We run indoor inspection robots in offices, warehouses and plant rooms, and our own workshop repairs them.
We need a wheel-legged mobile robot base that balances on two wheels and carries our sensor heads.

1. Volume is 200 a year. Works cost should stay under 6,000 euros each at that rate.
2. It carries 4 kg on its deck while standing and driving. Set down, it bears 80 kg placed centrally.
3. The deck height changes by at least 160 mm while driving and reaches at least 440 mm. Set down, the deck is no higher than 250 mm.
4. Standing, it fits a 600 by 600 mm floor area, which is what our aisles and racks allow.
5. Mass without payload is at most 27 kg, as two people lift it into a van.
6. Top speed is 2 m/s on a level floor. A charge lasts three hours of patrol, and batteries are changed by hand without tools.
7. Switched off, it rests steadily on the floor.
8. One stop button on the deck cuts all drives, even if one switching element has failed.
9. Our sensor plates have nine M5 screws in three rows of three, 60 mm apart along the robot and 48 mm across. They need unregulated battery power at 2 A, a network port and a USB port.
10. It works indoors, in the dry, beside people. It must be quiet, need no greasing and never have a flat tyre.
11. We want one kind of spare drive as far as possible, and a wheel or its drive changed within 30 minutes with hand tools.
12. We expect a maker of small machines with its own machining, sheet work, welding and assembly, and regular suppliers of castings, forgings, gears, mouldings, prints, rubber, springs, coatings and electronics.

The designer's answer:

**What two knees must hold**

I budget 22.9 kg for the robot, so 26.9 kg with payload. About 6 kg of that sits in wheels and shanks, which the knees don't lift. The other 21 kg puts 103 N on each leg.

The deck needs 160 mm of travel. With thigh and shank both 210 mm long and a knee angle from 27 to 83 degrees, the hip-to-wheel distance runs from 98 to 278 mm, which is 180 mm. Fully folded, the wheel lies 204 mm ahead of the knee, so a knee bears 103 N x 0.204 m = 21 Nm for as long as the robot stands low.

A gearbox would supply that easily, but it brings noise, backlash and wear, and the brief wants quiet and no greasing. I prefer gearless motors. The type I settle on is 24 V, rated 9.6 Nm at 115 rpm, with 17 Nm at stall and, in its usual winding, 220 rpm free. Holding 21 Nm with it would mean (21/9.6)² = 4.8 times its rated copper loss. A motor long enough for 21 Nm needs about 2.2 times the 17 mm stack. That adds 20 mm a side, takes the width from 540 to 580 mm and creates a second spare.

So a gas spring in the thigh helps instead. It gives 760 N extended and 850 N compressed, and pushes on a 22 mm arm of the crank. Folded, it pushes with 844 N on a lever of 16.7 mm, so it gives 14 Nm and leaves 7 Nm to the motor. A thinner spring of 700 N would give 11.6 Nm and leave 9.4 Nm. Each extra kilogram adds 1 Nm to a folded knee, and my piece-by-piece estimate comes nearer 24 kg, which would make that 10.5 Nm, above the rating. Stretched, the spring gives about 16 Nm of the 16 to 17 Nm needed. Folding a leg in the air takes up to about 17.5 Nm against the spring alone, more than the motor has, so the robot folds its legs only with its weight on the wheels.

**Where the drives go**

A motor at the knee is the simple layout. At about 2.3 kg and 210 mm from the hip it adds 0.10 kg m² to the leg, and at 30 rad/s² that takes 3 Nm from the hip. I put both leg motors on the hip axis. The hip motor turns a flanged coupling, which carries the knee motor. The knee motor turns the thigh against a crank, and a rod in the thigh joins the 40 mm crank to an equal lever on the shank.

The rod's worst pull comes folded, with both motors at stall and the spring helping: (17 + 17 + 14) Nm over a 30.2 mm lever is about 1,600 N. It is milled aluminium, 12 by 8 mm, arched by 8 mm to pass under the thigh's bosses. Sloping from the crank's pin on, it would clear the spring's 22 mm tube by only 0.5 mm, so its first 40 mm are straight, which leaves over 2 mm. Bending and pull together give 83 MPa.

From the centre outward, each side stacks up as 69 mm to the hip motor's foot, 48 for the motor, 13.5 for the coupling, 48 for the knee motor, 39 for the thigh and 0.5 to the wheel motor's foot. The wheel motor then sits inside its rim, and the tyre ends at 270 mm.

The same motor drives the wheel. Rated torque gives 9.6/0.0935 = 103 N at each tyre. At 2 m/s the wheel turns at 204 rpm. Near the end of a charge seven cells at 3 V give 21 V, at which the usual winding runs free at only about 190 rpm. So all six motors are wound with 15% fewer turns of thicker wire, for 260 rpm free at 24 V. At 21 V that is 228 rpm, and a straight torque line leaves 1.8 Nm at 204 rpm, or 38 N for the pair. The drivers carry 18% more current for the same torque, and hold the stall torque at 17 Nm. The hips carry little while the wheels are under the weight: a 4 kg payload 100 mm off the axis costs 2 Nm each.

Six equal motors make 1,200 a year. That volume pays for die-cast covers, which I mill only at seats and holes. The magnet ring is turned steel, as it must carry flux. Each motor holds its own driver board and absolute encoder, and two 6810 bearings carry its rotor.

**Legs without eight casting tools**

Left and right, inner and outer, thigh and shank make eight different halves at 200 a year each. Casting would need eight tools, so at this price I mill them from 6061-T6 plate. The thigh halves are trays with 2.5 mm walls and 3.5 mm corner radii for the cutter. They close into a box, with a dowel in each long wall to take the shear when the wheel twists the leg. The knee runs on a matched pair of 7001 angular contact bearings on a 12 mm pin held at both ends.

Every travel ends on polyurethane. A buffer in the shank meets the solid part of the thigh's drum when folded, a block in the thigh meets the crank when stretched, and a dog on the hip motor runs between two pads.

The tyre is solid natural rubber on a moulded nylon rim, so there is nothing to puncture.

**Resting without current**

Holding brakes in four leg joints would add cost and length, and would still leave the robot balanced on two wheels. I let it sit down. The fully folded leg swings back through 67 of the hip's 75 degrees and the body lands on four rubber feet. Ball castors would let it roll away on a slope. The spring latches on a deep dip, so the leg stays folded unpowered. Latched, it is 7 degrees short of full fold and 123 mm long from hip to wheel, which uses 72 of the 75 degrees. The feet are 30 mm tall. At 24 mm the wheels could rise only 0.2 mm clear of the floor, and would take load as the rubber yields. Now they can rise 6 mm, while 285 N on 643 mm² of rubber with a modulus of 5.5 MPa presses a foot in by 2.4 mm. Getting up takes at most 103 N x 0.123 m = 12.7 Nm at each hip, above the rating but below stall, for a moment.

**Body and current**

Two milled side plates, four 16 mm square bars, a 4 mm floor and a 3 mm top frame form the core. The deck's load passes through bosses in the lid to the top frame. With 80 kg on deck and the robot's own weight, the two front feet together push up with 449 N. At the weakest section of the floor that is 449 N x 39 mm over 98 by 4 mm, or 67 MPa, where the alloy yields at about 240 MPa. The rear feet see 29 kg each, slightly more as the folded wheels hang at the rear, and are rated 35 kg.

The lid and two tubs are moulded in PC-ABS. Thermoforming has cheaper tools but can't form the bosses. Hatches, guards and caps are nylon prints, which need no tools. The bumpers are soft rubber, as the robot can tip against someone, and take three small moulds.

Two 25.2 V, 7 Ah packs hold 353 Wh. At my estimate of 100 W that is 3.5 hours. Each plugs into a dock under a sliding hatch. The power board has a fuse and an ideal diode for each pack, a fuse for each motor and two main switches in series. Each pole of the stop button opens one switch, after a timer of its own. Cut at once, a standing robot would tip, as there are no brakes. So both deck buttons first pull the line that reports the packs' voltage to zero, at which the control board makes the robot brake and sit down. The off button has a timer too, which keeps the 5 V on meanwhile.

The wheel's cable runs along the hip axis through both hollow spindles, where it only twists. It then follows the thigh, loops past the knee and meets the wheel motor's plug in the shank's open window.

**Assembly and repair**

Motors are built as units. Two are bolted to the side plates, which then close the frame. Coupling, knee motor, inner thigh half and crank follow outward. The finished shank goes in with its pin, then the latched spring, the cable and the outer half. Tubs, boards, top frame, battery well and lid come last. A rim comes off with three screws. The wheel motor comes off with six more, under a round cover that has three of its own.

**Check against the brief**

- Cost: not costed; the parts list must be priced against the 6,000 euros before release. One motor type, cast covers, milled legs and printed small parts serve it. The shell moulds are a heavy one-off at 200 a year.
- 4 kg standing: to be tested. The worst pose needs 7 Nm against 9.6 with the load centred. By my higher mass estimate it needs 21 + 1.1 - 14 = 8.1 Nm.
- 80 kg set down: to be tested; floor and feet bear a central load by calculation. The knees then stand above the deck, so the load must fit between them, about 350 mm; whether the buyer's loads do is still to be asked. It can't stand up with that load.
- Deck: 173 mm of travel before the spring latches, against 160, and 493 mm at the top, against 440, met. Set down 225 mm, against 250 at most, met.
- Floor area: 540 by 540 mm within 600 by 600, met.
- Mass: 22.9 kg budgeted, to be weighed. Both estimates are under 27 kg.
- 2 m/s: to be tested. Near the end of a charge the motor runs free at 228 rpm, and 2 m/s takes 204. That leaves 38 N for balancing, or 1.4 m/s² for 26.9 kg, and a fuller pack leaves more. How warm the drivers get with the higher current is to be tested too.
- Three hours: to be tested. Long standing at the lowest height will shorten it. Three hours allow 118 W in all, and a payload at its full 2 A takes 50 W of that. My 100 W must be broken down before release; if the robot alone needs more than 67 W, it needs larger packs.
- Batteries by hand: met, as the hatch slides 10 mm and lifts off, and the pack pulls out by its strap.
- Rest when off: to be tested. The wheels can rise 6 mm clear and the feet yield 2.4 mm under full load, so the feet carry it. They hold it on a slope, though it can't be pushed about. If power is cut while it stands, it tips, as there are no brakes. Both deck buttons therefore first make it brake and sit down, and cut the power after a fixed time, to be set by test. A failed switch or drive can still tip it, so the bumpers are soft rubber, and their blow is to be tested.
- Stop with one failed switch: provided, to be tested. Each pole has its own timer for the delayed cut, so that one failed timer can't keep the drives on.
- Sensor plate and ports: met. The plate's screws must reach 38 mm below the deck, as their threads are in the top frame, so nine M5x45 screws go in the box, for plates up to 7 mm thick. Payload power: met, as 2 A is two thirds of what the outlet's 3 A fuse is rated for. A 2 A fuse would have no margin.
- Quiet running: to be tested. Solid tyre and no greasing: met, as the bearings are sealed and the bushes self-lubricating.
- One kind of drive: met, apart from lead lengths, added dowels and the hip's stop dog. The 30-minute change is to be tested. A hip motor takes longer, as its screws are inside the frame.

**It can still fall over**

Only its motors keep it upright, so a failed switch or drive tips it. The time it needs to sit down and the blow of its bumpers must be tested before its release. The buyer must also say whether a possible fall and a delayed cut are acceptable beside people; if not, it needs props that catch it. The gap that closes between thigh and shank can trap fingers, and needs a guard that isn't in the model yet. The timers are circuits of the power board, which the model shows bare.

design.py (build123d, millimetres) builds the pieces and their assembly, and ends with product, the parts list, where each made piece names the folder of its shop programs. Its other words: bodies: what moves as one, the first standing still; joins: how the copies of a body hold; joints: a tree, each at 0 in the pose drawn; stops: copies that meet at the end of a range; loops: pins that close a linkage; rolls: how it runs on the floor; springs: their two ends; order: each copy with the way it comes from, and how far; show: about six seconds of the product at work; along: threaded on before the wire is fixed; carries: the load of its use; yearly: how many are made in a year; spec: the ratings, loads, sizes and flows of such a product; drives: what moves each axis; tools: tool points with their payload; balances: it walks, flies, swims or balances; harnesses: wires and cables with their ends, holds and runs, cut to length. Part 1 of 3:

FILE: design.py
"""DIABLO wheel-legged robot base: a body on two parallelogram legs, driven by six gearless motors of one type.

x points to the rear, y to the robot's right. Body pieces have their origin on the hip axis. Leg pieces lie in the
leg's middle plane, X along the link and Z outward. Motor pieces have Z along the axis, from the spindle's foot.
"""
import math
from collections import defaultdict, namedtuple

from build123d import *


# ---------------------------------------------------------------- skeleton
WHEEL_R, TYRE_W, TRACK = 93.5, 35, 505
LINK, CRANK = 210, 40  # thigh, rod and shank; crank and the shank's lever
THIGH_ANGLE, SHANK_ANGLE, CRANK_ANGLE = -24, 30, 52
LEG_Y = 198
HIP_RANGE, KNEE_RANGE = [-45, 75], [-27, 29]
LEAD_IN, PILOT_PLAY, PRINT_PLAY, FINE_DRAFT = 0.5, 0.04, 0.3, 0.6
BOND_PLAY = 0.02  # bearings slide into their seats and are set in retaining compound
DOWEL_OVER = 0.008  # m6
DOWEL_SLIP = 0.04  # a dowel is tight in one piece; the piece that goes onto it is reamed so much larger
PITCH = {2.5: 0.45, 3: 0.5, 4: 0.7, 5: 0.8, 6: 1.0}
CLEAR = {2.5: 2.9, 3: 3.4, 4: 4.5, 5: 5.5, 6: 6.6}
SINK = 2.24  # ISO 10642 head, in diameters
BEARINGS = {"6810": (50, 65, 7, 54), "7001": (12, 28, 8, 17.1)}  # bore, outside, width, inner ring


def polar(r, angle, centre=(0, 0)):
    return (centre[0] + r * math.cos(math.radians(angle)), centre[1] + r * math.sin(math.radians(angle)))


def circle_of(r, count, first=0):
    return [polar(r, first + k * 360 / count) for k in range(count)]


def grid(xs, ys):
    return [(x, y) for x in xs for y in ys]


def both(v):
    return (-v, v)


# A group of like holes. kind: drill, tap, ream or sink (countersunk for screw d); they start at height z and run down, or up.
# blind: the drill runs on beyond the depth of tap or reamer.
Holes = namedtuple("Holes", "at d z depth kind up blind", defaults=("drill", False, False))

# ---------------------------------------------------------------- motor
MOTOR_R, MOTOR_FACE = 66, 48  # outside radius; output face above the foot
SPINDLE_BORE, SPINDLE_L, SEAT_R, SHOULDER_R = 32, 46.5, 25, 27  # 6810 bearing seats
BEARING_Z = (5.5, 39.5)
WAVE_WASHER = (59, 64.5, 1)  # bore, outside, fitted height; preloads the back bearing, whose outer ring floats
FOOT_R, FOOT_PILOT = 20.5, 1.5  # bolt circle and pilot depth
OUTPUT_R, OUTPUT_PILOT_R = 37.5, 29
RING_Z, RING_L, RING_IN_R, RING_SCREW_R = 7.5, 36, 59.5, 62.75
RING_SEAM = (24, 2, 0.7)  # height, width, depth
LEDGE_R = 59  # the magnets stop on this step in the ring's bore
COVER_T, COVER_BOSS_R, COVER_OUT, COVER_IN, COVER_SPIGOT = 2.5, 41.5, 4.5, 4, 1.5
COVER_RIBS, RIB_W, RIB_H = 12, 2.5, 1.5
STATOR_IN_R, STATOR_R, STATOR_Z, STACK = 36, 56.5, 13.5, 17
SLOTS, TOOTH_W, SLOT_R, COIL_R, END_TURN = 36, 4.4, (41.5, 54.5), (42.5, 54), 4
KEY_D, KEY_Z, KEY_DEPTH = 3, 26, 8.5  # a radial dowel clocks the stator
POLES, AIR_GAP, MAGNET_OVER = 40, 0.5, 0.5
PCB_T = 1.6
DRIVER_Z, DRIVER_R, DRIVER_IN_R, DRIVER_LAND_R = 35.5, 56, 27.5, 34.5
FOIL_IN_R, FOIL_T = 39, 0.35  # insulates the driver from the coil heads
LEAD_HOLE, LEAD_Z, LEAD_X = 18, 28.5, 32  # the motor's lead leaves the driver through a cross hole between the bearings
DRIVER_SCREWS, LEAD_PADS = circle_of(31.2, 3, 60), grid([LEAD_X + 1.2], both(2))
PHASE_PINS, PHASE_D = [polar(50, a) for a in (90, 180, 270)], 2
ENCODER_R, ENCODER_T = (34.5, 43), 1
FOOT_SCREWS, TIE_BOLTS = circle_of(FOOT_R, 6, 30), circle_of(FOOT_R, 6)[1:]
BACK_TURN = 30  # the back cover's screws stand between the output cover's
OUTPUT_SCREWS, RING_SCREWS, BACK_SCREWS = circle_of(OUTPUT_R, 6, 30), circle_of(RING_SCREW_R, 6), circle_of(RING_SCREW_R, 6, BACK_TURN)
FOOT_DOWEL, TOP_DOWELS, OUTPUT_DOWEL = [(FOOT_R, 0)], circle_of(FOOT_R, 2, 90), [(OUTPUT_R, 0)]  # these keep the leg's zero
SPINDLE_HOLES = [Holes(TIE_BOLTS, CLEAR[5], SPINDLE_L, SPINDLE_L), Holes(DRIVER_SCREWS, 2.5, DRIVER_Z, 5.5, "tap", blind=True),
                 Holes(FOOT_SCREWS, 5, 0, 11, "tap", up=True, blind=True),
                 Holes(FOOT_DOWEL, 4, 0, 5, "ream", up=True, blind=True), Holes(TOP_DOWELS, 4, SPINDLE_L, 5, "ream", blind=True)]
RING_HOLES = [Holes(RING_SCREWS, 3, RING_L, 7.5, "tap", blind=True), Holes(BACK_SCREWS, 3, 0, 7.5, "tap", up=True, blind=True)]
BACK_COVER_HOLES = [Holes(RING_SCREWS, CLEAR[3], COVER_T, COVER_T)]
COVER_HOLES = [*BACK_COVER_HOLES, Holes(OUTPUT_DOWEL, 4, COVER_OUT, 6, "ream", blind=True),
               Holes(OUTPUT_SCREWS, 4, COVER_OUT, COVER_OUT + COVER_IN, "tap")]  # the encoder ring shuts these from inside
COUPLING_L, COUPLING_NECK_R, COUPLING_FLANGE_R, COUPLING_FLANGE_T = 13.5, 31, 43, 5
COUPLING_HOLES = [Holes(OUTPUT_SCREWS, CLEAR[4], COUPLING_FLANGE_T, COUPLING_FLANGE_T), Holes(TIE_BOLTS, 5, COUPLING_L, COUPLING_L + 1, "tap"),
                  Holes(OUTPUT_DOWEL, 4 + DOWEL_SLIP, COUPLING_FLANGE_T, COUPLING_FLANGE_T + 2, "ream"), Holes(FOOT_DOWEL, 4 + DOWEL_SLIP, COUPLING_L, 6, "ream")]

# ---------------------------------------------------------------- thigh
THIGH_HALF, THIGH_WALL, THIGH_FLOOR = 19.5, 2.5, 4
THIGH_EDGE = [(13, 60), (0, 0), (60, -22), (108, -36), (188, -6), (204, -13), (222, -13), (232, -2), (231, 13), (220, 27), (203, 33), (194, 39)]
THIGH_MOUTH = [(128, -50), (250, -50), (250, 60), (162, 60), (162, 20), (128, 0)]  # the walls end here, to pass shank, rod and cable
CHEEK_X, CHEEK_Z, KNEE_LAND_Z, NOSE_R = 186, 13.5, 11.5, 15
THIGH_SCREWS = [polar(61, 120), polar(61, 240), (75, 48), (102, 45), (108, -30.5)]
THIGH_DOWELS = [(92, -26.5), (120, 43)]  # one in each wall, to take the shear between the halves when the thigh is twisted
BOSS_R, POCKET_R = 4, 3.5
ANVIL = [polar(MOTOR_R, a) for a in (-91, -35)]  # behind this chord the drum is solid, for the fold buffer
# Rod and knee spring rock in plain bushes on steel sleeves. The spring's post also ties the thigh's halves near the knee
SLEEVE_D, SLEEVE_L, EYE_W, EYE_LAND_Z, LAND_R = 10, 12.2, 10, 5.1, 8
SPRING_POST, POST_HEAD_Z = (156, -3), -16
THIGH_TIE, TIE_PAD_Z = (116, -19), -6.5
TRIM_SCREW, TRIM_T = (199, 27), 2
TRIM_EDGE = [(40, 41), (172, 27), (199, 11), (LINK, 0), (226, -8), (240, -8), (240, 70), (40, 70)]
TRIM_BAND_X, TRIM_RIDGE = 50, [(64, 48), (172, 36)]
DOTS, DOT_D = [(86 + 12 * k, -9 + 2 * k) for k in range(3)], 5
CAP_Z, CAP_H, CAP_EAR_T, CAP_SCREW_R = 14.5, 7, 5, 37
CAP_SCREWS = circle_of(CAP_SCREW_R, 3, 60)
CAP_MAGNETS, MAGNET_D, MAGNET_T = circle_of(24, 3, 60), 6, 2  # the disc over the screws lifts off with a suction cup
LIGHT_R, LENS_T, LEDS = (44, 53), 2, 72
RING_BOARD_R = (31, 55)
CAP_TAB_R, CAP_TAB_W, CAP_TAB_Z, CAP_TAB_HOLE = (58.3, 63.3), 8, 6.5, 2.4  # a small screw through the top of the drum holds the cap's tab
# A jump ends with the leg stretched: the crank's flat shoulder meets a buffer block, whose back is glued to an abutment in the drum
STOP_PAD, STOP_H, STOP_R, STOP_FACE = 20, 10, 41, 16  # the block's side and height; its middle along the crank, its face beside it
STOP_ANGLE = CRANK_ANGLE - THIGH_ANGLE + KNEE_RANGE[1]
STOP_CORNER_R = 2
INNER_THIGH_HOLES = [
    Holes(OUTPUT_SCREWS, 4, THIGH_FLOOR - THIGH_HALF, THIGH_FLOOR, "sink"), Holes(THIGH_SCREWS, 3, 0, 7, "tap", blind=True),
    Holes(THIGH_DOWELS, 4, 0, 5, "ream", blind=True), Holes(OUTPUT_DOWEL, 4 + DOWEL_SLIP, -THIGH_HALF, THIGH_FLOOR, "ream", up=True),
    Holes([SPRING_POST], CLEAR[5], -SLEEVE_L / 2, -POST_HEAD_Z - SLEEVE_L / 2),
    Holes([TRIM_SCREW], 3, -CHEEK_Z, THIGH_HALF - CHEEK_Z, "tap"), Holes([(LINK, 0)], 12, -KNEE_LAND_Z, THIGH_HALF - KNEE_LAND_Z, "ream")]
OUTER_THIGH_HOLES = [
    Holes(THIGH_SCREWS[:2], 3, CAP_Z, CAP_Z, "sink"), Holes(THIGH_SCREWS[2:], 3, THIGH_HALF, THIGH_HALF, "sink"),
    Holes(THIGH_DOWELS, 4 + DOWEL_SLIP, 0, 5.5, "ream", up=True, blind=True), Holes(CAP_SCREWS, 3, CAP_Z, CAP_EAR_T, "tap"),
    Holes(DOTS, DOT_D, THIGH_HALF, THIGH_WALL), Holes([TRIM_SCREW], 3, THIGH_HALF, THIGH_HALF - CHEEK_Z, "tap"),
    Holes([(LINK, 0)], 12, KNEE_LAND_Z, THIGH_HALF - KNEE_LAND_Z, "ream", up=True), Holes([SPRING_POST], 5, SLEEVE_L / 2, 9.2, "tap", up=True, blind=True)]

CRANK_FOOT, CRANK_Z, CRANK_HUB_R, CRANK_BORE, CRANK_TIP = -21, (-14.5, -5.5), 26.5, 28, 54
CRANK_WEB, GROMMET_HOLE, GROMMET_BORE, TIE_HEAD_Z = 2, 22, 6.6, -11
SPRING_ARM, CRANK_LEAD = 22, 7  # the spring's pin lies on the crank's X axis, the rod's pin so many degrees ahead
HUB_ANGLE = CRANK_ANGLE - CRANK_LEAD
CRANK_PINS = [polar(CRANK, CRANK_LEAD), (SPRING_ARM, 0)]
ROD_T, ROD_W, ROD_EYE_R, ROD_ARCH, ROD_RAMPS, ROD_STRAIGHT = 8, 12, 9.5, 8, (90, 45), 40  # straight at the crank, to pass the spring's tube
BUSH_D, BUSH_FLANGE_D = 12, 18
SPRING_TUBE, SPRING_ROD_D, SPRING_END_D, SPRING_NECK = (22, 98), 10, 8, 12
CRANK_HOLES = [Holes(TIE_BOLTS, CLEAR[5], TIE_HEAD_Z, TIE_HEAD_Z - CRANK_FOOT), Holes(TOP_DOWELS, 4 + DOWEL_SLIP, CRANK_FOOT, 5.5, "ream", up=True, blind=True),
               Holes(CRANK_PINS, 5, EYE_LAND_Z - SLEEVE_L, 9, "tap", blind=True)]
ROD_HOLES = [Holes([(0, 0), (LINK, 0)], BUSH_D, ROD_T / 2, ROD_T, "ream")]

# ---------------------------------------------------------------- shank, from the wheel's axis toward the knee
SHANK_HALF, SHANK_GAP, LUG_HALF, HUB_R, LUG_R, EAR_R = 19, 11, 12.5, 29, 17, 10
WHEEL_FOOT = 20  # where the wheel motor's spindle stands
LEVER_PIN = polar(CRANK, CRANK_ANGLE - SHANK_ANGLE, (LINK, 0))
SHANK_EDGE = [(0, -HUB_R), (52, -28), (79, -35), (98, -49), (122, -46), (197, -53), (234, -31), (241, -14), (255, 10), (243, 23), (212, 15),
              (198, -10), (184, -33), (124, -26), (76, 25), (0, 26)]
SHANK_BEVEL = 1.2  # along the upper edges
BUFFER, BUFFER_X, BUFFER_SEAT = (18, 10, 18), 26, 19.3  # the folded leg rests on this, 3 mm before metal meets metal
SHANK_WINDOW = [(84, -70), (192, -70), (192, -20), (170, 0), (112, 0), (112, -36), (84, -50)]  # open between the side plates
SHANK_HEEL = [(186, -70), (250, -70), (250, -14), (224, -4), (186, -4)]
KNEE_CLEAR_R = 33
KNEE_SEAT, KNEE_SEAT_Z = BEARINGS["7001"][1] + BOND_PLAY, KNEE_LAND_Z + 0.1  # the lips stand clear of the clamped pair
SHANK_ROOM = [(31, -24), (52, -24), (80, -31), (99, -44), (118, -42), (118, -26), (74, 21), (48, 22), (48, 15), (31, 15)]
SHANK_ROOM_HALF, CHANNEL_W, SHANK_TIE, SHANK_PLUG = 13.5, 12, (152, -39), (122, -35)
HUB_RECESS_R, HUB_RECESS = 26, 8
HUB_SCREWS = circle_of(FOOT_R + 0.5, 3, 60)
SHANK_SCREWS, SHANK_DOWELS = [(71, 18), (52, -21), (214, -35)], [(48, 20), (200, -44)]
GUARD_SCREW, ROLLER_AT, ROLLER_D, ROLLER_W = (95, -54), (171, -62), 25, 20
GUARD_LINE, GUARD_W, GUARD_T = [(76, -38), GUARD_SCREW, ROLLER_AT, (185, -55)], 9, 4
GUARD_Z = 15.5
OUTER_SHANK_HOLES = [
    Holes(FOOT_SCREWS, CLEAR[5], 0, WHEEL_FOOT, up=True), Holes(SHANK_SCREWS, 4, 0, 8, "tap", up=True, blind=True),
    Holes(SHANK_DOWELS, 3, 0, 5, "ream", up=True, blind=True), Holes([LEVER_PIN], 5, LUG_HALF, LUG_HALF - SLEEVE_L / 2, "sink"),
    Holes([(-FOOT_R, 0)], 4 + DOWEL_SLIP, WHEEL_FOOT, 5.5, "ream", blind=True),
    Holes([GUARD_SCREW], 3, GUARD_Z, GUARD_Z - SHANK_GAP, "tap"), Holes([ROLLER_AT], CLEAR[4], GUARD_Z, GUARD_Z - SHANK_GAP)]
INNER_SHANK_HOLES = [
    Holes(FOOT_SCREWS, CLEAR[5], 0, SHANK_HALF - HUB_RECESS), Holes(SHANK_SCREWS, 4, -SHANK_HALF, SHANK_HALF, "sink", up=True),
    Holes(SHANK_DOWELS, 3 + DOWEL_SLIP, 0, 5.5, "ream", blind=True), Holes([LEVER_PIN], 5, -SLEEVE_L / 2, LUG_HALF - SLEEVE_L / 2, "tap"),
    Holes(HUB_SCREWS, 3, 0, SHANK_HALF - HUB_RECESS, "tap"),
    Holes([GUARD_SCREW], 3, -SHANK_GAP, GUARD_Z - SHANK_GAP, "tap"), Holes([ROLLER_AT], CLEAR[4], -SHANK_GAP, GUARD_Z - SHANK_GAP)]
KNEE_PIN_L, KNEE_HEAD_D, KNEE_HEAD_T, KNEE_FLATS = 2 * THIGH_HALF - 0.6, 18, 3, 15
KNEE_PIN_HOLES = [Holes([(0, 0)], 6, KNEE_PIN_L, 10.5, "tap", blind=True)]

# ---------------------------------------------------------------- wheel, from the tyre's middle plane
RIM_R, RIM_WALL, RIM_LEAN, DISH_Z, DISH_T = 84, 2.5, 0.4, 13.7, 1.6
SPOKES, SPOKE_FIRST, SPOKE, SPOKE_H, NAVE_R = 5, -14, [(12, -7.8), (70, -16.8), (70, 16.8), (12, 7.8)], 1.2, 20
RIM_TAB, RIM_STUDS = (54, 14), circle_of(73, 2 * SPOKES, 9)  # a tab between each two spokes: inner radius, width; studs like screw heads
RIM_SCREWS, RIM_SEAT_Z, RIM_SEAT_T = RING_SCREWS[::2], 11.5, 1.8
CROWN, GROOVES, GROOVE_W, GROOVE_DEPTH, GROOVE_SWEEP = 4.5, 80, 1.6, 1.5, 9
GROOVE_TIP = 3  # only so far is a groove's second wall swept, so that the tyre strips from two halves
SIDEWALL_RING = (85, 86.4, 0.4)  # a shallow ring in each sidewall: radii, depth
BOSS_D, BOSS_STEM_D = 20, 12

# ---------------------------------------------------------------- body shells: half outlines in plan, and their heights
WALL, DRAFT = 2.8, 1.5
BELLY, SEAM, BAND, DECK = -70, 88, 96, 121
FRONT_RIM, REAR_RIM = [(-266, 83), (-155, 128), (-82, 130)], [(82, 130), (205, 130), (266, 98)]
DECK_EDGE = [(-150, 88), (-102, 106), (-66, 116), (204, 116), (245, 92)]
RECESS, RECESS_FRONT_R = [(56, 88), (70, 116), (94, 144)], 24
BEAD, BEAD_H = [(-48, 84), (79, 84), (142, 140), (-97, 140), (-75, 115), (-62, 91)], 0.6  # a raised edging round each hip recess
FRONT_TUB = {SEAM: [*FRONT_RIM, (-70, 116)], -26: [(-264, 81.6), (-154.6, 126), (-83, 128), (-72, 115)],
             BELLY: [(-172, 80), (-128, 120), (-84, 127), (-73, 114)]}
REAR_TUB = {SEAM: [(70, 116), *REAR_RIM[:2], (240, 111), REAR_RIM[2]], 30: [(71, 115), (83, 129), (172, 129), (222, 101), (264, 97)],
            -24: [(72, 114.5), (83.5, 128), (142, 128), (184, 100), (262, 96)], BELLY: [(73, 114), (84, 127), (116, 127), (148, 99), (168, 95)]}
CORNER_R, BLEND_R, NOTCH_Y, NOTCH_Z = 8, 40, 62, -52
LID_SCREWS = [(x, s * y) for x, y in ((-228, 62), (-135, 116), (135, 119), (250, 72)) for s in both(1)]
LID_BOSS_D, LID_WELL_D, LID_HOLE, LID_SEAT = 12.5, 9, 5.2, 3
PAYLOAD_HOLES = grid((-60, 0, 60), (-48, 0, 48))  # M5
HATCHES, HATCH, HATCH_HOLE, HATCH_T = grid([187], both(62)), (100, 52), (92, 45), 3
HATCH_DENT, HATCH_RIBS = (-28, 14, 11), grid((-3, 3, 9, 15), [0])  # thumb dent: x, length, width
# The hatch drops in through notches and slides forward, until its lugs lie under the lid and two fingers click into the middle notches
HATCH_SLIDE, HATCH_LUGS, HATCH_LUG, HATCH_SKIRT = 10, (-36, 24), (9, 2.3), 2.4
HATCH_CLICK, HATCH_CLICK_X, HATCH_FINGER = 0.4, 0, 12
HATCH_ROOM = 0.7  # above the pack
BUTTONS, BUTTON_D, BUTTON_TABS = grid([123], both(62)), 16, grid(both(3), both(3.5))
PANEL = (-122, 52, 76, 0.6)  # shallow field in the front deck: x, length, width, depth
NOSE_SLOT = (-192, 5, 30, 0.8)  # the same for the slot in the front slope
WELL_SCREWS = grid((153, 221), both(25))
TUB_SCREWS = grid([83], both(42)) + grid([152], both(58))
TUB_FEET = [(s * x, y) for x, y in TUB_SCREWS for s in both(1)]
BUMPER_T, BUMPER_H, CHIN_Z = 4, 8, -25
LAMP, LAMP_Z, LAMP_HOLE = (5, 108, 12), -14, 10
CHARGE_AT, CHARGE_Z, CHARGE_HOLE = 0.48, -2, 12  # its place along the front corner facet
PORTS, PORT_Z = {"Network port": (0.25, 22), "USB port": (0.53, 22), "Payload outlet": (0.78, 12)}, 10  # on the other one: place, hole

SIDE_Y, SIDE_T, BAR = 62.5, 8, 16
FLOOR_T, FLOOR_L, FRAME_T = 4, 322, 3
FRAME_Z = SEAM - FRAME_T
BARS = grid(both(62), [BELLY + BAR / 2]) + grid(both(33), [FRAME_Z - BAR / 2])  # x, z
BAR_SCREW_Y = 30
SIDE_EDGE = [(-72.4, BELLY), (72.4, BELLY), (69.6, FRAME_Z), (-69.6, FRAME_Z)]
SIDE_POCKETS, SIDE_POCKET = grid(both(51), [34]), (24, 52)
BAR_DOWEL = 4.8  # off the bar's axis both ways
SIDE_DOWELS = [(x - math.copysign(BAR_DOWEL, x), z + BAR_DOWEL) for x, z in BARS[:2]]
# The hip's stop: a dog between two ribs of the motor's back cover runs in a groove of the side plate, with a pad at each end.
DOG_R, DOG_T, DOG_ANGLE, DOG_FLANK = (52, MOTOR_R), 7, 270 - sum(HIP_RANGE) / 2, RIB_W / 2 + 0.05
RACE_R, RACE_W, RACE_DEPTH, HIP_PAD_T = sum(DOG_R) / 2, 16, 4, 5
RACE_HALF = (HIP_RANGE[1] - HIP_RANGE[0]) / 2 + 180 / COVER_RIBS + math.degrees(math.asin((RACE_W / 2 - DOG_FLANK) / RACE_R))
HIP_PADS = [polar(RACE_R, 270 + a) for a in both(RACE_HALF)]
DOG_HOLES = [Holes([(RING_SCREW_R, 0)], 3, DOG_T, DOG_T, "sink")]
BRAKE, BRAKE_AT, BRAKE_FEET = (50, 16, 16), (0, 48), [(-19.85, -10.7), (19.85, 10.7)]  # 50 W resistor housing, holes 39.7 x 21.4
BRAKE_SCREWS = [(BRAKE_AT[0] + x, BRAKE_AT[1] - y) for x, y in BRAKE_FEET]
BRACKET_W, BRACKET_T, BRACKET_TOP, BRACKET_FOOT, BRACKET_L = 10, 1.5, -7, -43, 19
BRACKET_SCREWS = grid([0], (-30, -38))
HIP_SCREWS = circle_of(FOOT_R, 6)
SIDE_HOLES = [Holes(BARS, CLEAR[6], 0, SIDE_T, up=True), Holes(HIP_SCREWS, CLEAR[5], 0, SIDE_T - FOOT_PILOT, up=True),
              Holes(BRACKET_SCREWS + BRAKE_SCREWS, 3, 0, SIDE_T, "tap", up=True),
              Holes(SIDE_DOWELS, 3 + DOWEL_SLIP, 0, 5.5, "ream", up=True, blind=True),
              Holes([(0, FOOT_R)], 4 + DOWEL_SLIP, SIDE_T - FOOT_PILOT, SIDE_T - FOOT_PILOT, "ream")]
BAR_END_THREAD = 14
RESTS, REST_H, REST_D, REST_SEAT = grid((-122, 98), both(55)), 30, 30, 2.5  # rubber feet; the screw's head sits so far below the floor plate
POWER_BOARD, POWER_Z, POWER_SCREWS = (102, 116), -62, grid(both(46), both(53)) + [(0, 0)]
MOTOR_PLUGS, RING_PLUGS = [(x, y) for y in both(30.5) for x in (-23, 0, 23)], grid([-30], both(22))
CONTROL_BOARD, CONTROL_AT, CONTROL_SCREWS = (56, 64), (-114, -62), grid(both(24), both(28))
COMPUTER, COMPUTER_AT, COMPUTER_SCREWS = (56, 85), (-116, 56), grid(both(24.5), (-19, 39))  # Raspberry Pi holes, 49 x 58
BOARD_Z, RECEIVER_AT = -60, (-158, 0)
TIE_MOUNT_H, FLOOR_TIES, BUTTON_TIE = 3.4, [(130, 10), *grid([118], both(40))], (70, -14)
FRAME_EDGE = [(-262, 80.5), (-154, 124.5), (-122, 125), (-78, 58), (-66, 58), (-66, 86), (66, 86), (66, 58), (78, 58), (122, 126), (203, 126),
              (238, 107), (262, 95.5)]  # backs the tubs' rims
FRAME_WINDOWS = [[(-214, -54), (-136, -98), (-86, -40), (-86, 40), (-136, 98), (-214, 54)],
                 [(88, -30), (110, -74), (133, -74), (133, 74), (110, 74), (88, 30)]]
PACK, PACK_Z, PACK_PLAY, WELL_WALL = (88, 41, 140), -26, 0.3, 2.5
# The pack's case has the same draft as its well, which therefore guides it over its whole height.
WELL_LEAN, WELL_BRIDGE = (SEAM + WELL_WALL - PACK_Z) * math.tan(math.radians(FINE_DRAFT)), 99
WELL_FEET, DOCK_X, DOCK = grid((170, 204), [0]), -28, (16, 8.5)
DOCKS, DOCK_PITCH, DOCK_Z, DOCK_PLAY = [(x + DOCK_X, y) for x, y in HATCHES], 25, PACK_Z - WELL_WALL - 7, 0.4
DOCK_SCREWS = [(x + d, y) for x, y in DOCKS for d in both(DOCK_PITCH / 2)]
FLOOR_HOLES = [Holes(grid([x for x, _ in BARS[:2]], both(BAR_SCREW_Y)), CLEAR[5], FLOOR_T, FLOOR_T), Holes(POWER_SCREWS, 4.2, FLOOR_T, FLOOR_T),
               Holes(TUB_FEET + RESTS, 4, FLOOR_T, FLOOR_T, "tap")]
FRAME_HOLES = [Holes(grid([x for x, _ in BARS[2:]], both(BAR_SCREW_Y)), CLEAR[5], FRAME_T, FRAME_T),
               Holes(LID_SCREWS + WELL_FEET, 5.4, FRAME_T, FRAME_T), Holes(PAYLOAD_HOLES, 6.4, FRAME_T, FRAME_T)]  # M4 and M5 clinch nuts

CUT = Mode.SUBTRACT


# ================================================================ sketches and features
def outline(points, r=0):
    with BuildSketch(mode=Mode.PRIVATE) as s:
        turn = sum(a[0] * b[1] - a[1] * b[0] for a, b in zip(points, [*points[1:], points[0]]))
        Polygon(*(points if turn > 0 else points[::-1]), align=None)
        if r:
            fillet(s.vertices(), r)
    return s.sketch


def discs(r, at=((0, 0),), bore_r=0):
    with BuildSketch(mode=Mode.PRIVATE) as s:
        with Locations(*at):
            Circle(r)
            if bore_r:
                Circle(bore_r, mode=CUT)
    return s.sketch


def pads(length, width, at=((0, 0),), r=0):
    with BuildSketch(mode=Mode.PRIVATE) as s:
        with Locations(*at):
            RectangleRounded(length, width, r) if r else Rectangle(length, width)
    return s.sketch


def stroke(points, width):
    """A band with round ends along a line of points."""
    with BuildSketch(mode=Mode.PRIVATE) as s:
        for a, b in zip(points, points[1:]):
            with Locations(between(a, b, 0.5)):
                SlotCenterToCenter(math.dist(a, b), width, rotation=heading(a, b))
    return s.sketch


def around(sketch, count, first=0):
    with BuildSketch(mode=Mode.PRIVATE) as s:
        with PolarLocations(0, count, first):
            add(sketch)
    return s.sketch


def between(a, b, share):
    return (a[0] + (b[0] - a[0]) * share, a[1] + (b[1] - a[1]) * share)


def heading(a, b):
    return math.degrees(math.atan2(b[1] - a[1], b[0] - a[0]))


def milled(sketch, r=POCKET_R, pocket=False):
    """The sketch with the cutter's radius in its inside corners, or in a pocket's outside ones."""
    faces = []
    for face in sketch.faces():
        ends, corners = [(edge @ t, (edge % t) * (1 - 2 * t)) for edge in face.edges() for t in (0, 1)], []
        for corner in face.vertices():
            here = Vector(corner)
            a, b = (way for at, way in ends if (at - here).length < 1e-4)
            if a.get_angle(b) < 155 and face.is_inside(here + (a + b).normalized() * 0.1) == pocket:
                corners.append(corner)
        faces.append(face.fillet_2d(r, corners) if corners else face)
    return Sketch(faces)


def layer(sketch, z0, z1, mode=Mode.ADD, taper=0):
    """Extrudes a sketch from one height to another; a taper narrows it on the way."""
    extrude(Pos(0, 0, z0) * sketch, abs(z1 - z0), dir=(0, 0, 1 if z1 > z0 else -1), taper=taper, mode=mode)


def cones(at, d0, z0, z1, mode=Mode.ADD, draft=1):
    """Round bosses or cored holes, d0 across at z0 and widening toward z1."""
    r = [d0 / 2, d0 / 2 + abs(z1 - z0) * math.tan(math.radians(draft))]
    with Locations(*[(x, y, (z0 + z1) / 2) for x, y in at]):
        Cone(*(r if z1 > z0 else r[::-1]), abs(z1 - z0), mode=mode)


def turned(profile, mode=Mode.ADD):
    revolve(Plane.XZ * outline(profile), Axis.Z, mode=mode)


def pilot_of(h):
    """Diameter and depth of the drill that goes first."""
    if h.kind == "tap":
        return h.d - PITCH[h.d], h.depth + 3 * PITCH[h.d] * h.blind
    if h.kind == "ream":
        return round(h.d - 0.2, 1), h.depth + h.blind
    return CLEAR[h.d] if h.kind == "sink" else h.d, h.depth


def drill(groups):
    for h in groups:
        way, (d, depth) = 1 if h.up else -1, pilot_of(h)
        if h.kind in ("tap", "ream"):
            layer(discs(h.d / 2, h.at), h.z, h.z + way * h.depth, CUT)
        layer(discs(d / 2, h.at), h.z, h.z + way * depth, CUT)
        if h.kind == "sink":
            cones(h.at, d, h.z + way * (SINK * h.d - d) / 2, h.z, CUT, 45)
        if h.kind == "ream":
            cones(h.at, h.d, h.z + way * 0.3, h.z, CUT, 45)


def other_hand(part):
    with BuildPart() as p:
        add(part.mirror(Plane.XY))
    return p.part


def make_ring(bore, outside, height):
    with BuildPart() as p:
        layer(discs(outside / 2, bore_r=bore / 2), 0, height)
    return p.part


# ================================================================ motor
JOURNAL_R, STATOR_SEAT_R = SEAT_R - BOND_PLAY / 2, STATOR_IN_R - PILOT_PLAY / 2
COLLAR_R, COLLAR_Z, BACK_SHOULDER_Z = STATOR_IN_R + 2, STATOR_Z + STACK, BEARING_Z[0] + BEARINGS["6810"][2]
SPINDLE_OUTSIDE = [
    (SEAT_R - LEAD_IN, SPINDLE_L), (JOURNAL_R, SPINDLE_L - LEAD_IN), (JOURNAL_R, BEARING_Z[1]), (SHOULDER_R, BEARING_Z[1]), (SHOULDER_R, DRIVER_Z),
    (DRIVER_LAND_R, DRIVER_Z), (COLLAR_R, COLLAR_Z + 2), (COLLAR_R, COLLAR_Z), (STATOR_SEAT_R, COLLAR_Z), (STATOR_SEAT_R, STATOR_Z + LEAD_IN),
    (STATOR_IN_R - LEAD_IN, STATOR_Z), (SHOULDER_R, STATOR_Z), (SHOULDER_R, BACK_SHOULDER_Z), (JOURNAL_R, BACK_SHOULDER_Z), (JOURNAL_R, LEAD_IN), (SEAT_R - LEAD_IN, 0)]


def bore_line(d, z0, z1):
    """A bore with a lead-in at each end, from z0 up to z1."""
    return [(d / 2 + LEAD_IN, z0), (d / 2, z0 + LEAD_IN), (d / 2, z1 - LEAD_IN), (d / 2 + LEAD_IN, z1)]


def make_spindle():
    with BuildPart() as p:
        turned(SPINDLE_OUTSIDE + bore_line(SPINDLE_BORE, 0, SPINDLE_L))
        extrude(Plane.YZ * discs(LEAD_HOLE / 2, [(0, LEAD_Z)]), MOTOR_R, mode=CUT)
        extrude(Plane.YZ.offset(-STATOR_IN_R) * discs(KEY_D / 2, [(0, KEY_Z)]), KEY_DEPTH, mode=CUT)
        drill(SPINDLE_HOLES)
    return p.part


LEDGE_Z = STATOR_Z - MAGNET_OVER - RING_Z
RING_BORE = [*bore_line(2 * LEDGE_R, 0, RING_L)[:2], (LEDGE_R, LEDGE_Z), (RING_IN_R, LEDGE_Z), *bore_line(2 * RING_IN_R, 0, RING_L)[2:]]


def make_rotor_ring():
    with BuildPart() as p:
        turned([(MOTOR_R, RING_L), (MOTOR_R, 0), *RING_BORE])
        z, width, depth = RING_SEAM
        layer(discs(MOTOR_R + 1, bore_r=MOTOR_R - depth), z, z + width, CUT)
        drill(RING_HOLES)
    return p.part


COVER_SEAT_R, COVER_LIP_Z = (BEARINGS["6810"][1] + BOND_PLAY) / 2, BEARINGS["6810"][2] - COVER_IN
# Each cover's inner boss (depth, radius), its spigot's radius and its holes.
OUTPUT_COVER = (COVER_IN, COVER_BOSS_R, RING_IN_R - PILOT_PLAY / 2, COVER_HOLES)
BACK_COVER = (COVER_IN + WAVE_WASHER[2], OUTPUT_R, LEDGE_R - PILOT_PLAY / 2, BACK_COVER_HOLES)


def cover_hollow(boss_r, spigot_r):
    return [(spigot_r - 2, -COVER_SPIGOT), (spigot_r - 2.5, 0), (boss_r + 0.5, 0)]


def cover_ribs():
    rib = pads(MOTOR_R - COVER_BOSS_R, RIB_W, [((MOTOR_R + COVER_BOSS_R) / 2 - 1.5, 0)])
    layer(around(rib, COVER_RIBS, 180 / COVER_RIBS), COVER_T, COVER_T + RIB_H, taper=10)


def make_cover(depth, boss_r, spigot_r, holes):
    with BuildPart() as p:
        bore = [(COVER_SEAT_R + LEAD_IN, -depth), (COVER_SEAT_R, LEAD_IN - depth), (COVER_SEAT_R, COVER_LIP_Z), (OUTPUT_PILOT_R, COVER_LIP_Z), (OUTPUT_PILOT_R, COVER_OUT)]
        rim = [(MOTOR_R, COVER_T), (MOTOR_R, 0), (spigot_r, 0), (spigot_r, 0.4 - COVER_SPIGOT), (spigot_r - 0.4, -COVER_SPIGOT)]
        turned([*bore, (COVER_BOSS_R, COVER_OUT), (COVER_BOSS_R + 0.5, COVER_T), *rim, *cover_hollow(boss_r, spigot_r), (boss_r, -depth)])
        cover_ribs()
        drill(holes)
    return p.part


def make_motor_cover():
    return make_cover(*OUTPUT_COVER)


def make_back_cover():
    return make_cover(*BACK_COVER)


def make_hip_dog():
    with BuildPart() as p:
        half = 180 / COVER_RIBS
        apex = (DOG_FLANK / math.sin(math.radians(half)), 0)
        layer(discs(DOG_R[1], bore_r=DOG_R[0]) & outline([apex, *[polar(MOTOR_R, a, apex) for a in both(half)]]), 0, DOG_T)
        drill(DOG_HOLES)
    return p.part


def make_stator_core():
    with BuildPart() as p:
        with BuildSketch():
            Circle(SLOT_R[0])
            w, shoe = TOOTH_W / 2, TOOTH_W / 2 + 1.7
            half = [(SLOT_R[0] - 1, w), (SLOT_R[1], w), (SLOT_R[1] + 0.7, shoe), (STATOR_R, shoe)]
            add(around(outline(whole(half)), SLOTS))
            Circle(STATOR_R, mode=Mode.INTERSECT)
            Circle(STATOR_IN_R, mode=CUT)
            add(pads(4, KEY_D + 0.05, [(-STATOR_IN_R, 0)]), mode=CUT)
        extrude(amount=STACK)
    return p.part


def make_stator_winding():
    with BuildPart() as p:
        coil = outline(whole([(r, r * math.tan(math.pi / SLOTS) - 0.25) for r in COIL_R]))
        layer(around(coil, SLOTS), -END_TURN, STACK + END_TURN)
        layer(around(pads(20, TOOTH_W, [(sum(COIL_R) / 2, 0)]), SLOTS), 0, STACK, CUT)
        layer(discs(COIL_R[0] + 2, bore_r=COIL_R[0] + 1), -END_TURN - 0.8, -END_TURN)  # wires from coil to coil
        layer(discs(PHASE_D / 2, PHASE_PINS), STACK + END_TURN, DRIVER_Z - STATOR_Z + PCB_T + 1)  # phase ends, soldered into the driver
    return p.part


def make_magnet_ring():
    with BuildPart() as p:
        layer(discs(RING_IN_R - 0.03, bore_r=STATOR_R + AIR_GAP), -MAGNET_OVER, STACK + MAGNET_OVER)
        layer(around(pads(4, 1, [(STATOR_R + AIR_GAP, 0)]), POLES), -MAGNET_OVER, STACK + MAGNET_OVER, CUT)
    return p.part


def make_driver_board():
    with BuildPart() as p:
        layer(discs(DRIVER_R, bore_r=DRIVER_IN_R), 0, PCB_T)
        drill([Holes(DRIVER_SCREWS, 2.7, PCB_T, PCB_T), Holes(PHASE_PINS, PHASE_D + 0.15, PCB_T, PCB_T), Holes(LEAD_PADS, 1.7, PCB_T, PCB_T)])
    return p.part


def make_insulating_foil():
    with BuildPart() as p:
        layer(discs(DRIVER_R, bore_r=FOIL_IN_R) - discs(PHASE_D + 1, PHASE_PINS), 0, FOIL_T)
    return p.part


COUPLING_TOP = COUPLING_L + FOOT_PILOT
COUPLING_OUTSIDE = [(COUPLING_NECK_R - LEAD_IN, COUPLING_TOP), (COUPLING_NECK_R, COUPLING_TOP - LEAD_IN), (COUPLING_NECK_R, COUPLING_FLANGE_T + 1),
                    (COUPLING_NECK_R + 1, COUPLING_FLANGE_T), (COUPLING_FLANGE_R, COUPLING_FLANGE_T), (COUPLING_FLANGE_R, 0)]
COUPLING_SPIGOT = [(OUTPUT_PILOT_R - PILOT_PLAY / 2, 0), (OUTPUT_PILOT_R - PILOT_PLAY / 2, -0.7), (OUTPUT_PILOT_R - 0.3, -1)]
COUPLING_BORE = [*bore_line(SPINDLE_BORE, -1, COUPLING_L), (SEAT_R + PILOT_PLAY / 2, COUPLING_L), (SEAT_R + PILOT_PLAY / 2, COUPLING_TOP - 0.3), (SEAT_R + 0.3, COUPLING_TOP)]


def make_coupling():
    with BuildPart() as p:
        turned(COUPLING_OUTSIDE + COUPLING_SPIGOT + COUPLING_BORE)
        drill(COUPLING_HOLES)
    return p.part


# ================================================================ leg
def thigh_blade(more=0):
    """The thigh's outline without its hub, rounded at the knee."""
    with BuildSketch(mode=Mode.PRIVATE) as s:
        add(outline(inset(THIGH_EDGE, -more)))
        fillet([v for v in s.vertices() if v.X > TRIM_SCREW[0]], NOSE_R + more)
    return s.sketch


def thigh_outline():
    return milled(discs(MOTOR_R) + thigh_blade())


def thigh_room():
    anvil = outline([*ANVIL, *[between((0, 0), at, 2) for at in ANVIL[::-1]]])
    return discs(MOTOR_R - THIGH_WALL) - anvil + outline(inset(THIGH_EDGE, THIGH_WALL)) - discs(BOSS_R, THIGH_SCREWS + THIGH_DOWELS)


def thigh_half(way, floor):
    """What both halves share: a tray that opens toward the middle plane, with a thick cheek at the knee."""
    layer(thigh_outline(), 0, way * THIGH_HALF)
    layer(milled(thigh_room() + outline(THIGH_MOUTH), pocket=True), 0, way * (THIGH_HALF - floor), CUT)
    layer(thigh_outline() & pads(100, 200, [(CHEEK_X + 50, 0)]), way * CHEEK_Z, way * THIGH_HALF)
    layer(discs(BEARINGS["7001"][3] / 2, [(LINK, 0)]), way * KNEE_LAND_Z, way * CHEEK_Z)
    layer(discs(LAND_R, [SPRING_POST]), way * EYE_LAND_Z, way * THIGH_HALF)
    layer(discs(SLEEVE_D / 2, [SPRING_POST]), 0, way * SLEEVE_L / 2, CUT)


def make_left_inner_thigh():
    with BuildPart() as p:
        thigh_half(-1, THIGH_FLOOR)
        layer(discs(5.25, [SPRING_POST]), -THIGH_HALF, POST_HEAD_Z, CUT)
        corner = Rot(0, 0, STOP_ANGLE) * Pos(STOP_R - STOP_PAD / 2 - STOP_CORNER_R, STOP_FACE + STOP_PAD)
        abutment = corner * pads(2 * STOP_PAD, 2 * STOP_PAD, [(STOP_PAD, STOP_PAD)], STOP_CORNER_R)
        layer(discs(MOTOR_R) - milled(thigh_room() - abutment, STOP_CORNER_R, pocket=True), -THIGH_HALF, THIGH_FLOOR - THIGH_HALF + STOP_H)
        layer(thigh_outline() & pads(24, 30, [(THIGH_TIE[0] + 2, THIGH_TIE[1] - 8)], 3), -THIGH_HALF, TIE_PAD_Z)
        layer(discs(OUTPUT_PILOT_R - PILOT_PLAY / 2), -THIGH_HALF, -THIGH_HALF - 1)  # pilot in the motor's cover
        layer(discs(CRANK_HUB_R + 0.75), -THIGH_HALF - 1, 0, CUT)
        drill(INNER_THIGH_HOLES)
    return p.part


def milled_outer_thigh():
    with BuildPart() as p:
        thigh_half(1, THIGH_WALL)
        ears = [stroke([at, between((0, 0), at, 2)], 10) for at in CAP_SCREWS]
        layer(discs(MOTOR_R) - milled(thigh_room() - ears, pocket=True), CAP_Z - CAP_EAR_T, CAP_Z)
        layer(discs(MOTOR_R + 0.3), CAP_Z, THIGH_HALF, CUT)  # seat of the hip cap
        drill(OUTER_THIGH_HOLES)
    return p.part


def make_left_outer_thigh():
    with BuildPart() as p:
        add(milled_outer_thigh())
        extrude(Plane.XZ.offset(-MOTOR_R) * discs(CAP_TAB_HOLE / 2, [(0, CAP_TAB_Z)]), 2 * THIGH_WALL, mode=CUT)
    return p.part


def make_right_inner_thigh():
    return other_hand(make_left_inner_thigh())


def make_right_outer_thigh():
    return other_hand(make_left_outer_thigh())


def make_thigh_trim():
    """A saddle over the thigh's upper edges, open along its middle."""
    with BuildPart() as p:
        side = (thigh_blade(TRIM_T + PRINT_PLAY) & outline(TRIM_EDGE)) - discs(MOTOR_R + 2)
        layer(side - discs(12.5, [(LINK, 0)]), -THIGH_HALF - TRIM_T, THIGH_HALF + TRIM_T)
        layer(thigh_blade(PRINT_PLAY), -THIGH_HALF, THIGH_HALF, CUT)
        layer(pads(LINK, LINK, [(TRIM_BAND_X + LINK / 2, 0)]), -CHEEK_Z, CHEEK_Z, CUT)
        for way in both(1):
            layer(stroke(TRIM_RIDGE, 8), way * (THIGH_HALF + TRIM_T), way * (THIGH_HALF + TRIM_T + 1), taper=45)
        drill([Holes([TRIM_SCREW], CLEAR[3], THIGH_HALF + TRIM_T, 2 * (THIGH_HALF + TRIM_T))])
    return p.part


def make_hip_cap():
    with BuildPart() as p:
        floor, seat_r, room_r = CAP_H - LENS_T, LIGHT_R[1] + PRINT_PLAY, RING_BOARD_R[1] + 1
        turned([(0, floor), (seat_r, floor), (seat_r, CAP_H), (MOTOR_R - 6, CAP_H), (MOTOR_R - 1, CAP_H - 2), (MOTOR_R, CAP_H - 3.5),
                (MOTOR_R, 0), (room_r, 0), (room_r, floor - 1.6), (0, floor - 1.6)])
        layer(discs(3.6, CAP_SCREWS), PCB_T, floor)
        layer(discs(MAGNET_D / 2 + 2, CAP_MAGNETS), 0, floor)
        layer(discs(MAGNET_D / 2 + PRINT_PLAY, CAP_MAGNETS), floor - 2 * MAGNET_T, floor, CUT)
        layer(discs(LIGHT_R[1] - 1.5, bore_r=LIGHT_R[0] + 1.5) - around(pads(20, 2, [(LIGHT_R[0], 0)]), 12), 0, floor, CUT)  # windows for the light
        layer(pads(CAP_TAB_W, CAP_TAB_R[1] - CAP_TAB_R[0], grid([0], both(sum(CAP_TAB_R) / 2)), 1), 0, CAP_TAB_Z - CAP_Z - 3.5)  # two, to suit either leg
        extrude(Plane.XZ * discs(0.85, [(0, CAP_TAB_Z - CAP_Z)]), MOTOR_R, both=True, mode=CUT)
        drill([Holes(CAP_SCREWS, 3, floor, floor, "sink")])
    return p.part


def make_light_ring():
    return make_ring(2 * LIGHT_R[0], 2 * LIGHT_R[1], LENS_T)


def make_cap_disc():
    return make_ring(0, 2 * (LIGHT_R[0] - PRINT_PLAY), LENS_T)


def make_ring_board():
    with BuildPart() as p:
        layer(discs(RING_BOARD_R[1], bore_r=RING_BOARD_R[0]), 0, PCB_T)
        drill([Holes(CAP_SCREWS, 3.2, PCB_T, PCB_T)])
    return p.part


def make_left_crank():
    with BuildPart() as p:
        lean = math.degrees(math.acos((CRANK_HUB_R - EAR_R) / CRANK))
        tip_half = (CRANK_HUB_R - polar(CRANK_TIP, lean)[0]) / math.sin(math.radians(lean))
        with BuildSketch(mode=Mode.PRIVATE) as arm:
            Circle(CRANK_HUB_R)
            add(outline(whole([polar(CRANK_HUB_R, lean), (CRANK_TIP, tip_half)])))
            Rectangle(CRANK_TIP, STOP_FACE, align=Align.MIN)  # shoulder for the stop pad
            fillet([v for v in arm.vertices() if v.X > CRANK_HUB_R], STOP_CORNER_R)
        layer(Rot(0, 0, CRANK_LEAD) * arm.sketch, *CRANK_Z)
        layer(discs(CRANK_HUB_R), CRANK_FOOT, CRANK_Z[0])
        layer(discs((SPINDLE_BORE - PILOT_PLAY) / 2), CRANK_FOOT - 2, CRANK_FOOT)  # pilot in the spindle
        layer(stroke(CRANK_PINS, 2 * LAND_R - 1), CRANK_Z[1], -EYE_LAND_Z)
        layer(discs(SLEEVE_D / 2, CRANK_PINS), EYE_LAND_Z - SLEEVE_L, 0, CUT)
        layer(discs(4.6, TIE_BOLTS), TIE_HEAD_Z, 0, CUT)
        layer(discs(CRANK_BORE / 2), CRANK_Z[0], 0, CUT)
        layer(discs(CRANK_BORE / 2), CRANK_FOOT - 2, CRANK_Z[0] - CRANK_WEB, CUT)
        layer(discs(GROMMET_HOLE / 2), CRANK_FOOT, 0, CUT)  # passes the wheel's plug
        drill(CRANK_HOLES)
    return p.part


def make_right_crank():
    return other_hand(make_left_crank())


def make_rod():
    with BuildPart() as p:
        line = [(0, 0), (ROD_STRAIGHT, 0), (ROD_RAMPS[0], -ROD_ARCH), (LINK - ROD_RAMPS[1], -ROD_ARCH), (LINK, 0)]
        bar = outline([(x, y - ROD_W / 2) for x, y in line] + [(x, y + ROD_W / 2) for x, y in line[::-1]])
        layer(milled(bar + discs(ROD_EYE_R, [line[0], line[-1]])), -ROD_T / 2, ROD_T / 2)
        drill(ROD_HOLES)
    return p.part


def bevel_line():
    """The axis of the shank's bevel, half a millimetre outside its upper edge."""
    knee, hollow, shoulder, hub = inset(SHANK_EDGE, -0.5)[-4:]
    return [between(hollow, knee, 0.92), hollow, shoulder, between(shoulder, hub, 0.55)]


def guard_outline(more=0):
    return stroke(GUARD_LINE, GUARD_W + 2 * more) + discs(6 + more, [ROLLER_AT])


def shank_half(way, channel):
    """What both halves share: a closed block at the wheel, a side plate, and the lug and lever at the knee."""
    knee = [(LINK, 0)]
    lugs = [stroke([at, (at[0], at[1] + 14)], w) for at, w in ((GUARD_SCREW, GUARD_W), (ROLLER_AT, 12))]
    layer(milled(outline(SHANK_EDGE) + discs(HUB_R) + discs(LUG_R, knee) + discs(EAR_R, [LEVER_PIN]) + lugs), 0, way * SHANK_HALF)
    layer(outline(SHANK_WINDOW, POCKET_R), 0, way * SHANK_GAP, CUT)
    fork = pads(100, 100, [(LINK + 26, 0)]) - outline(SHANK_HEEL) - discs(LUG_R - 0.5, knee)
    layer(milled(fork, pocket=True), 0, way * EYE_LAND_Z, CUT)
    layer(discs(SLEEVE_D / 2, [LEVER_PIN]), 0, way * SLEEVE_L / 2, CUT)
    layer(discs(KNEE_CLEAR_R - 5, knee) + pads(60, 120, [(LINK + 42, 0)]), way * LUG_HALF, way * SHANK_HALF, CUT)  # passes between the thigh's cheeks
    layer(guard_outline(0.3), way * GUARD_Z, way * SHANK_HALF, CUT)
    layer(milled(outline(SHANK_ROOM) - discs(5, SHANK_SCREWS + SHANK_DOWELS), pocket=True), 0, way * SHANK_ROOM_HALF, CUT)
    layer(stroke([(0, 0), (HUB_R + 6, 0)], CHANNEL_W), 0, way * channel, CUT)  # way for the wheel motor's lead and plug
    layer(pads(BUFFER[0] + 4, 30, [(BUFFER_X, BUFFER_SEAT + 15)], 1.8), 0, way * BUFFER[2] / 2, CUT)
    layer(discs(KNEE_SEAT / 2, knee), 0, way * KNEE_SEAT_Z, CUT)
    layer(discs(BEARINGS["7001"][1] / 2 - 1.5, knee), 0, way * LUG_HALF, CUT)
    for ends in zip(bevel_line(), bevel_line()[1:]):
        layer(stroke(ends, 2 * SHANK_BEVEL + 1), way * SHANK_HALF, way * (SHANK_HALF - SHANK_BEVEL - 0.4), CUT, 45)


def make_left_outer_shank():
    with BuildPart() as p:
        shank_half(1, SHANK_ROOM_HALF)
        layer(discs(HUB_R), SHANK_HALF, WHEEL_FOOT + FOOT_PILOT)
        layer(discs(SEAT_R + PILOT_PLAY / 2), WHEEL_FOOT, WHEEL_FOOT + FOOT_PILOT, CUT)
        layer(discs(SPINDLE_BORE / 2), 0, WHEEL_FOOT, CUT)
        drill(OUTER_SHANK_HOLES)
    return p.part


def make_left_inner_shank():
    with BuildPart() as p:
        shank_half(-1, SHANK_HALF - HUB_RECESS - 2)
        layer(discs(HUB_RECESS_R), -SHANK_HALF, HUB_RECESS - SHANK_HALF, CUT)
        layer(discs(SPINDLE_BORE / 2), 0, -SHANK_HALF, CUT)
        drill(INNER_SHANK_HOLES)
    return p.part


def make_right_outer_shank():
    return other_hand(make_left_outer_shank())


def make_right_inner_shank():
    return other_hand(make_left_inner_shank())


def make_hub_cover():
    with BuildPart() as p:
        turned([(0, 0), (HUB_R - 0.5, 0), (HUB_R - 0.5, 1), (HUB_R - 2, 2.5), (0, 2.5)])
        layer(discs(3.5, HUB_SCREWS), 0, -HUB_RECESS)
        drill([Holes(HUB_SCREWS, 3, 2.5, HUB_RECESS + 2.5, "sink")])
    return p.part

def make_knee_guard():
    with BuildPart() as p:
        layer(guard_outline(), 0, GUARD_T)
        drill([Holes([GUARD_SCREW], CLEAR[3], GUARD_T, GUARD_T), Holes([ROLLER_AT], CLEAR[4], GUARD_T, GUARD_T)])
    return p.part


PIN_R = BEARINGS["7001"][0] / 2 - 0.01
KNEE_PIN = [(PIN_R - LEAD_IN, KNEE_PIN_L), (PIN_R, KNEE_PIN_L - LEAD_IN), (PIN_R, 0), (KNEE_HEAD_D / 2, 0), (KNEE_HEAD_D / 2, -KNEE_HEAD_T)]
SLEEVE = [(SLEEVE_D / 2 - 0.3, SLEEVE_L), (SLEEVE_D / 2 - 0.01, SLEEVE_L - 0.3), (SLEEVE_D / 2 - 0.01, 0)]
SLEEVE_BORE = 5.2
# Both spacers are ground together to one length, so the matched bearings keep their own preload; the outer one centres the inner one.
SPACER_L = 2 * (KNEE_LAND_Z - BEARINGS["7001"][2])
SPACER, OUTER_SPACER = (12.2, 17, SPACER_L), (17.5, 27.9, SPACER_L)  # bore, outside, length


def make_knee_pin():
    with BuildPart() as p:
        turned([(0, KNEE_PIN_L), *KNEE_PIN, (0, -KNEE_HEAD_T)])
        layer(pads(KNEE_HEAD_D, 4, grid([0], both(KNEE_FLATS / 2 + 2))), -KNEE_HEAD_T, 0, CUT)  # spanner flats
        drill(KNEE_PIN_HOLES)
    return p.part


def make_pivot_sleeve():
    with BuildPart() as p:
        turned([(SLEEVE_BORE / 2, SLEEVE_L), *SLEEVE, (SLEEVE_BORE / 2, 0)])
    return p.part


def make_knee_spacer():
    return make_ring(*SPACER)


def make_outer_knee_spacer():
    return make_ring(*OUTER_SPACER)


# ================================================================ wheel
def tyre_section():
    with BuildSketch(Plane.XZ, mode=Mode.PRIVATE) as s:
        with BuildLine():
            w, shoulder = TYRE_W / 2, WHEEL_R - CROWN
            Polyline((shoulder, -w + 1), (shoulder - 1.5, -w), (RIM_R, -w), (RIM_R - RIM_LEAN, w), (shoulder - 1.5, w), (shoulder, w - 1))
            ThreePointArc((shoulder, w - 1), (WHEEL_R, 0), (shoulder, -w + 1))
        make_face()
        inner, outer, depth = SIDEWALL_RING
        add(pads(outer - inner, 2 * depth, grid([(inner + outer) / 2], both(w))), mode=CUT)
    return s.sketch


def make_tyre():
    with BuildPart() as pitch:
        revolve(Rot(0, 0, -180 / GROOVES) * tyre_section(), Axis.Z, 360 / GROOVES)
        crown_r = ((TYRE_W / 2 - 1) ** 2 + CROWN ** 2) / (2 * CROWN)
        section = pads(20, TYRE_W + 2, [(WHEEL_R, 0)]) - discs(crown_r - GROOVE_DEPTH, [(WHEEL_R - crown_r, 0)])
        tread = extrude(Plane.XZ * section, 2 * GROOVE_W, both=True, mode=Mode.PRIVATE)
        slope, w = math.tan(math.radians(GROOVE_SWEEP)), TYRE_W / 2 + 1
        swept = [(slope * abs(z), z) for z in (-w, 0, w)]
        groove = outline(swept + [(slope * min(abs(z), GROOVE_TIP) - GROOVE_W, z) for z in (w, GROOVE_TIP, 0, -GROOVE_TIP, -w)])
        add(tread & extrude(Plane.YZ * groove, WHEEL_R + 1, mode=Mode.PRIVATE), mode=CUT)
    with BuildPart() as p:
        first, *rest = PolarLocations(0, GROOVES) * pitch.solid()
        add(first.fuse(*rest, glue=True))
    return p.part


def make_wheel_rim():
    with BuildPart() as p:
        w, bore_r, top, out_r = TYRE_W / 2, MOTOR_R + 0.05, DISH_Z + DISH_T, RIM_R - 0.05
        turned([(BOSS_STEM_D / 2 + 0.1, DISH_Z), (bore_r, DISH_Z), (bore_r + RIM_LEAN, -w), (out_r, -w), (out_r - RIM_LEAN, w),
                (bore_r + 1.5, w), (bore_r, top), (BOSS_STEM_D / 2 + 0.1, top)])
        cells = discs(out_r - RIM_WALL, bore_r=bore_r + RIM_WALL) - around(pads(30, 1.3, [(RIM_R - 10, 0)]), 4 * SPOKES)
        layer(cells, -w, w - RIM_WALL, CUT, FINE_DRAFT)
        tab = pads(RIM_TAB[1], RIM_TAB[1], [(RIM_TAB[0] + RIM_TAB[1] / 2, 0)], 1.5)
        relief = around(outline(SPOKE), SPOKES, SPOKE_FIRST) + around(tab, SPOKES, SPOKE_FIRST + 180 / SPOKES) + discs(NAVE_R)
        layer(relief & discs(bore_r + 1.5, bore_r=BOSS_STEM_D / 2 + 0.1), top, top + SPOKE_H)
        hollow = outline(inset(SPOKE, DISH_T)) & discs(bore_r - 1, bore_r=NAVE_R)
        layer(around(hollow, SPOKES, SPOKE_FIRST), DISH_Z, DISH_Z + SPOKE_H, CUT)  # keeps the wall even
        layer(discs(2.6, RIM_STUDS, 1.6), w, w - 0.6, CUT)
        layer(discs(5.5, RIM_SCREWS), RIM_SEAT_Z, top)
        layer(discs(3.5, RIM_SCREWS), RIM_SEAT_Z + RIM_SEAT_T, w, CUT)
        drill([Holes(RIM_SCREWS, CLEAR[3], RIM_SEAT_Z + RIM_SEAT_T, RIM_SEAT_T)])
    return p.part


WHEEL_BOSS = [(BOSS_STEM_D / 2 - LEAD_IN, 2.5), (BOSS_STEM_D / 2, 2), (BOSS_STEM_D / 2, 0), (BOSS_D / 2, 0), (BOSS_D / 2, -1)]
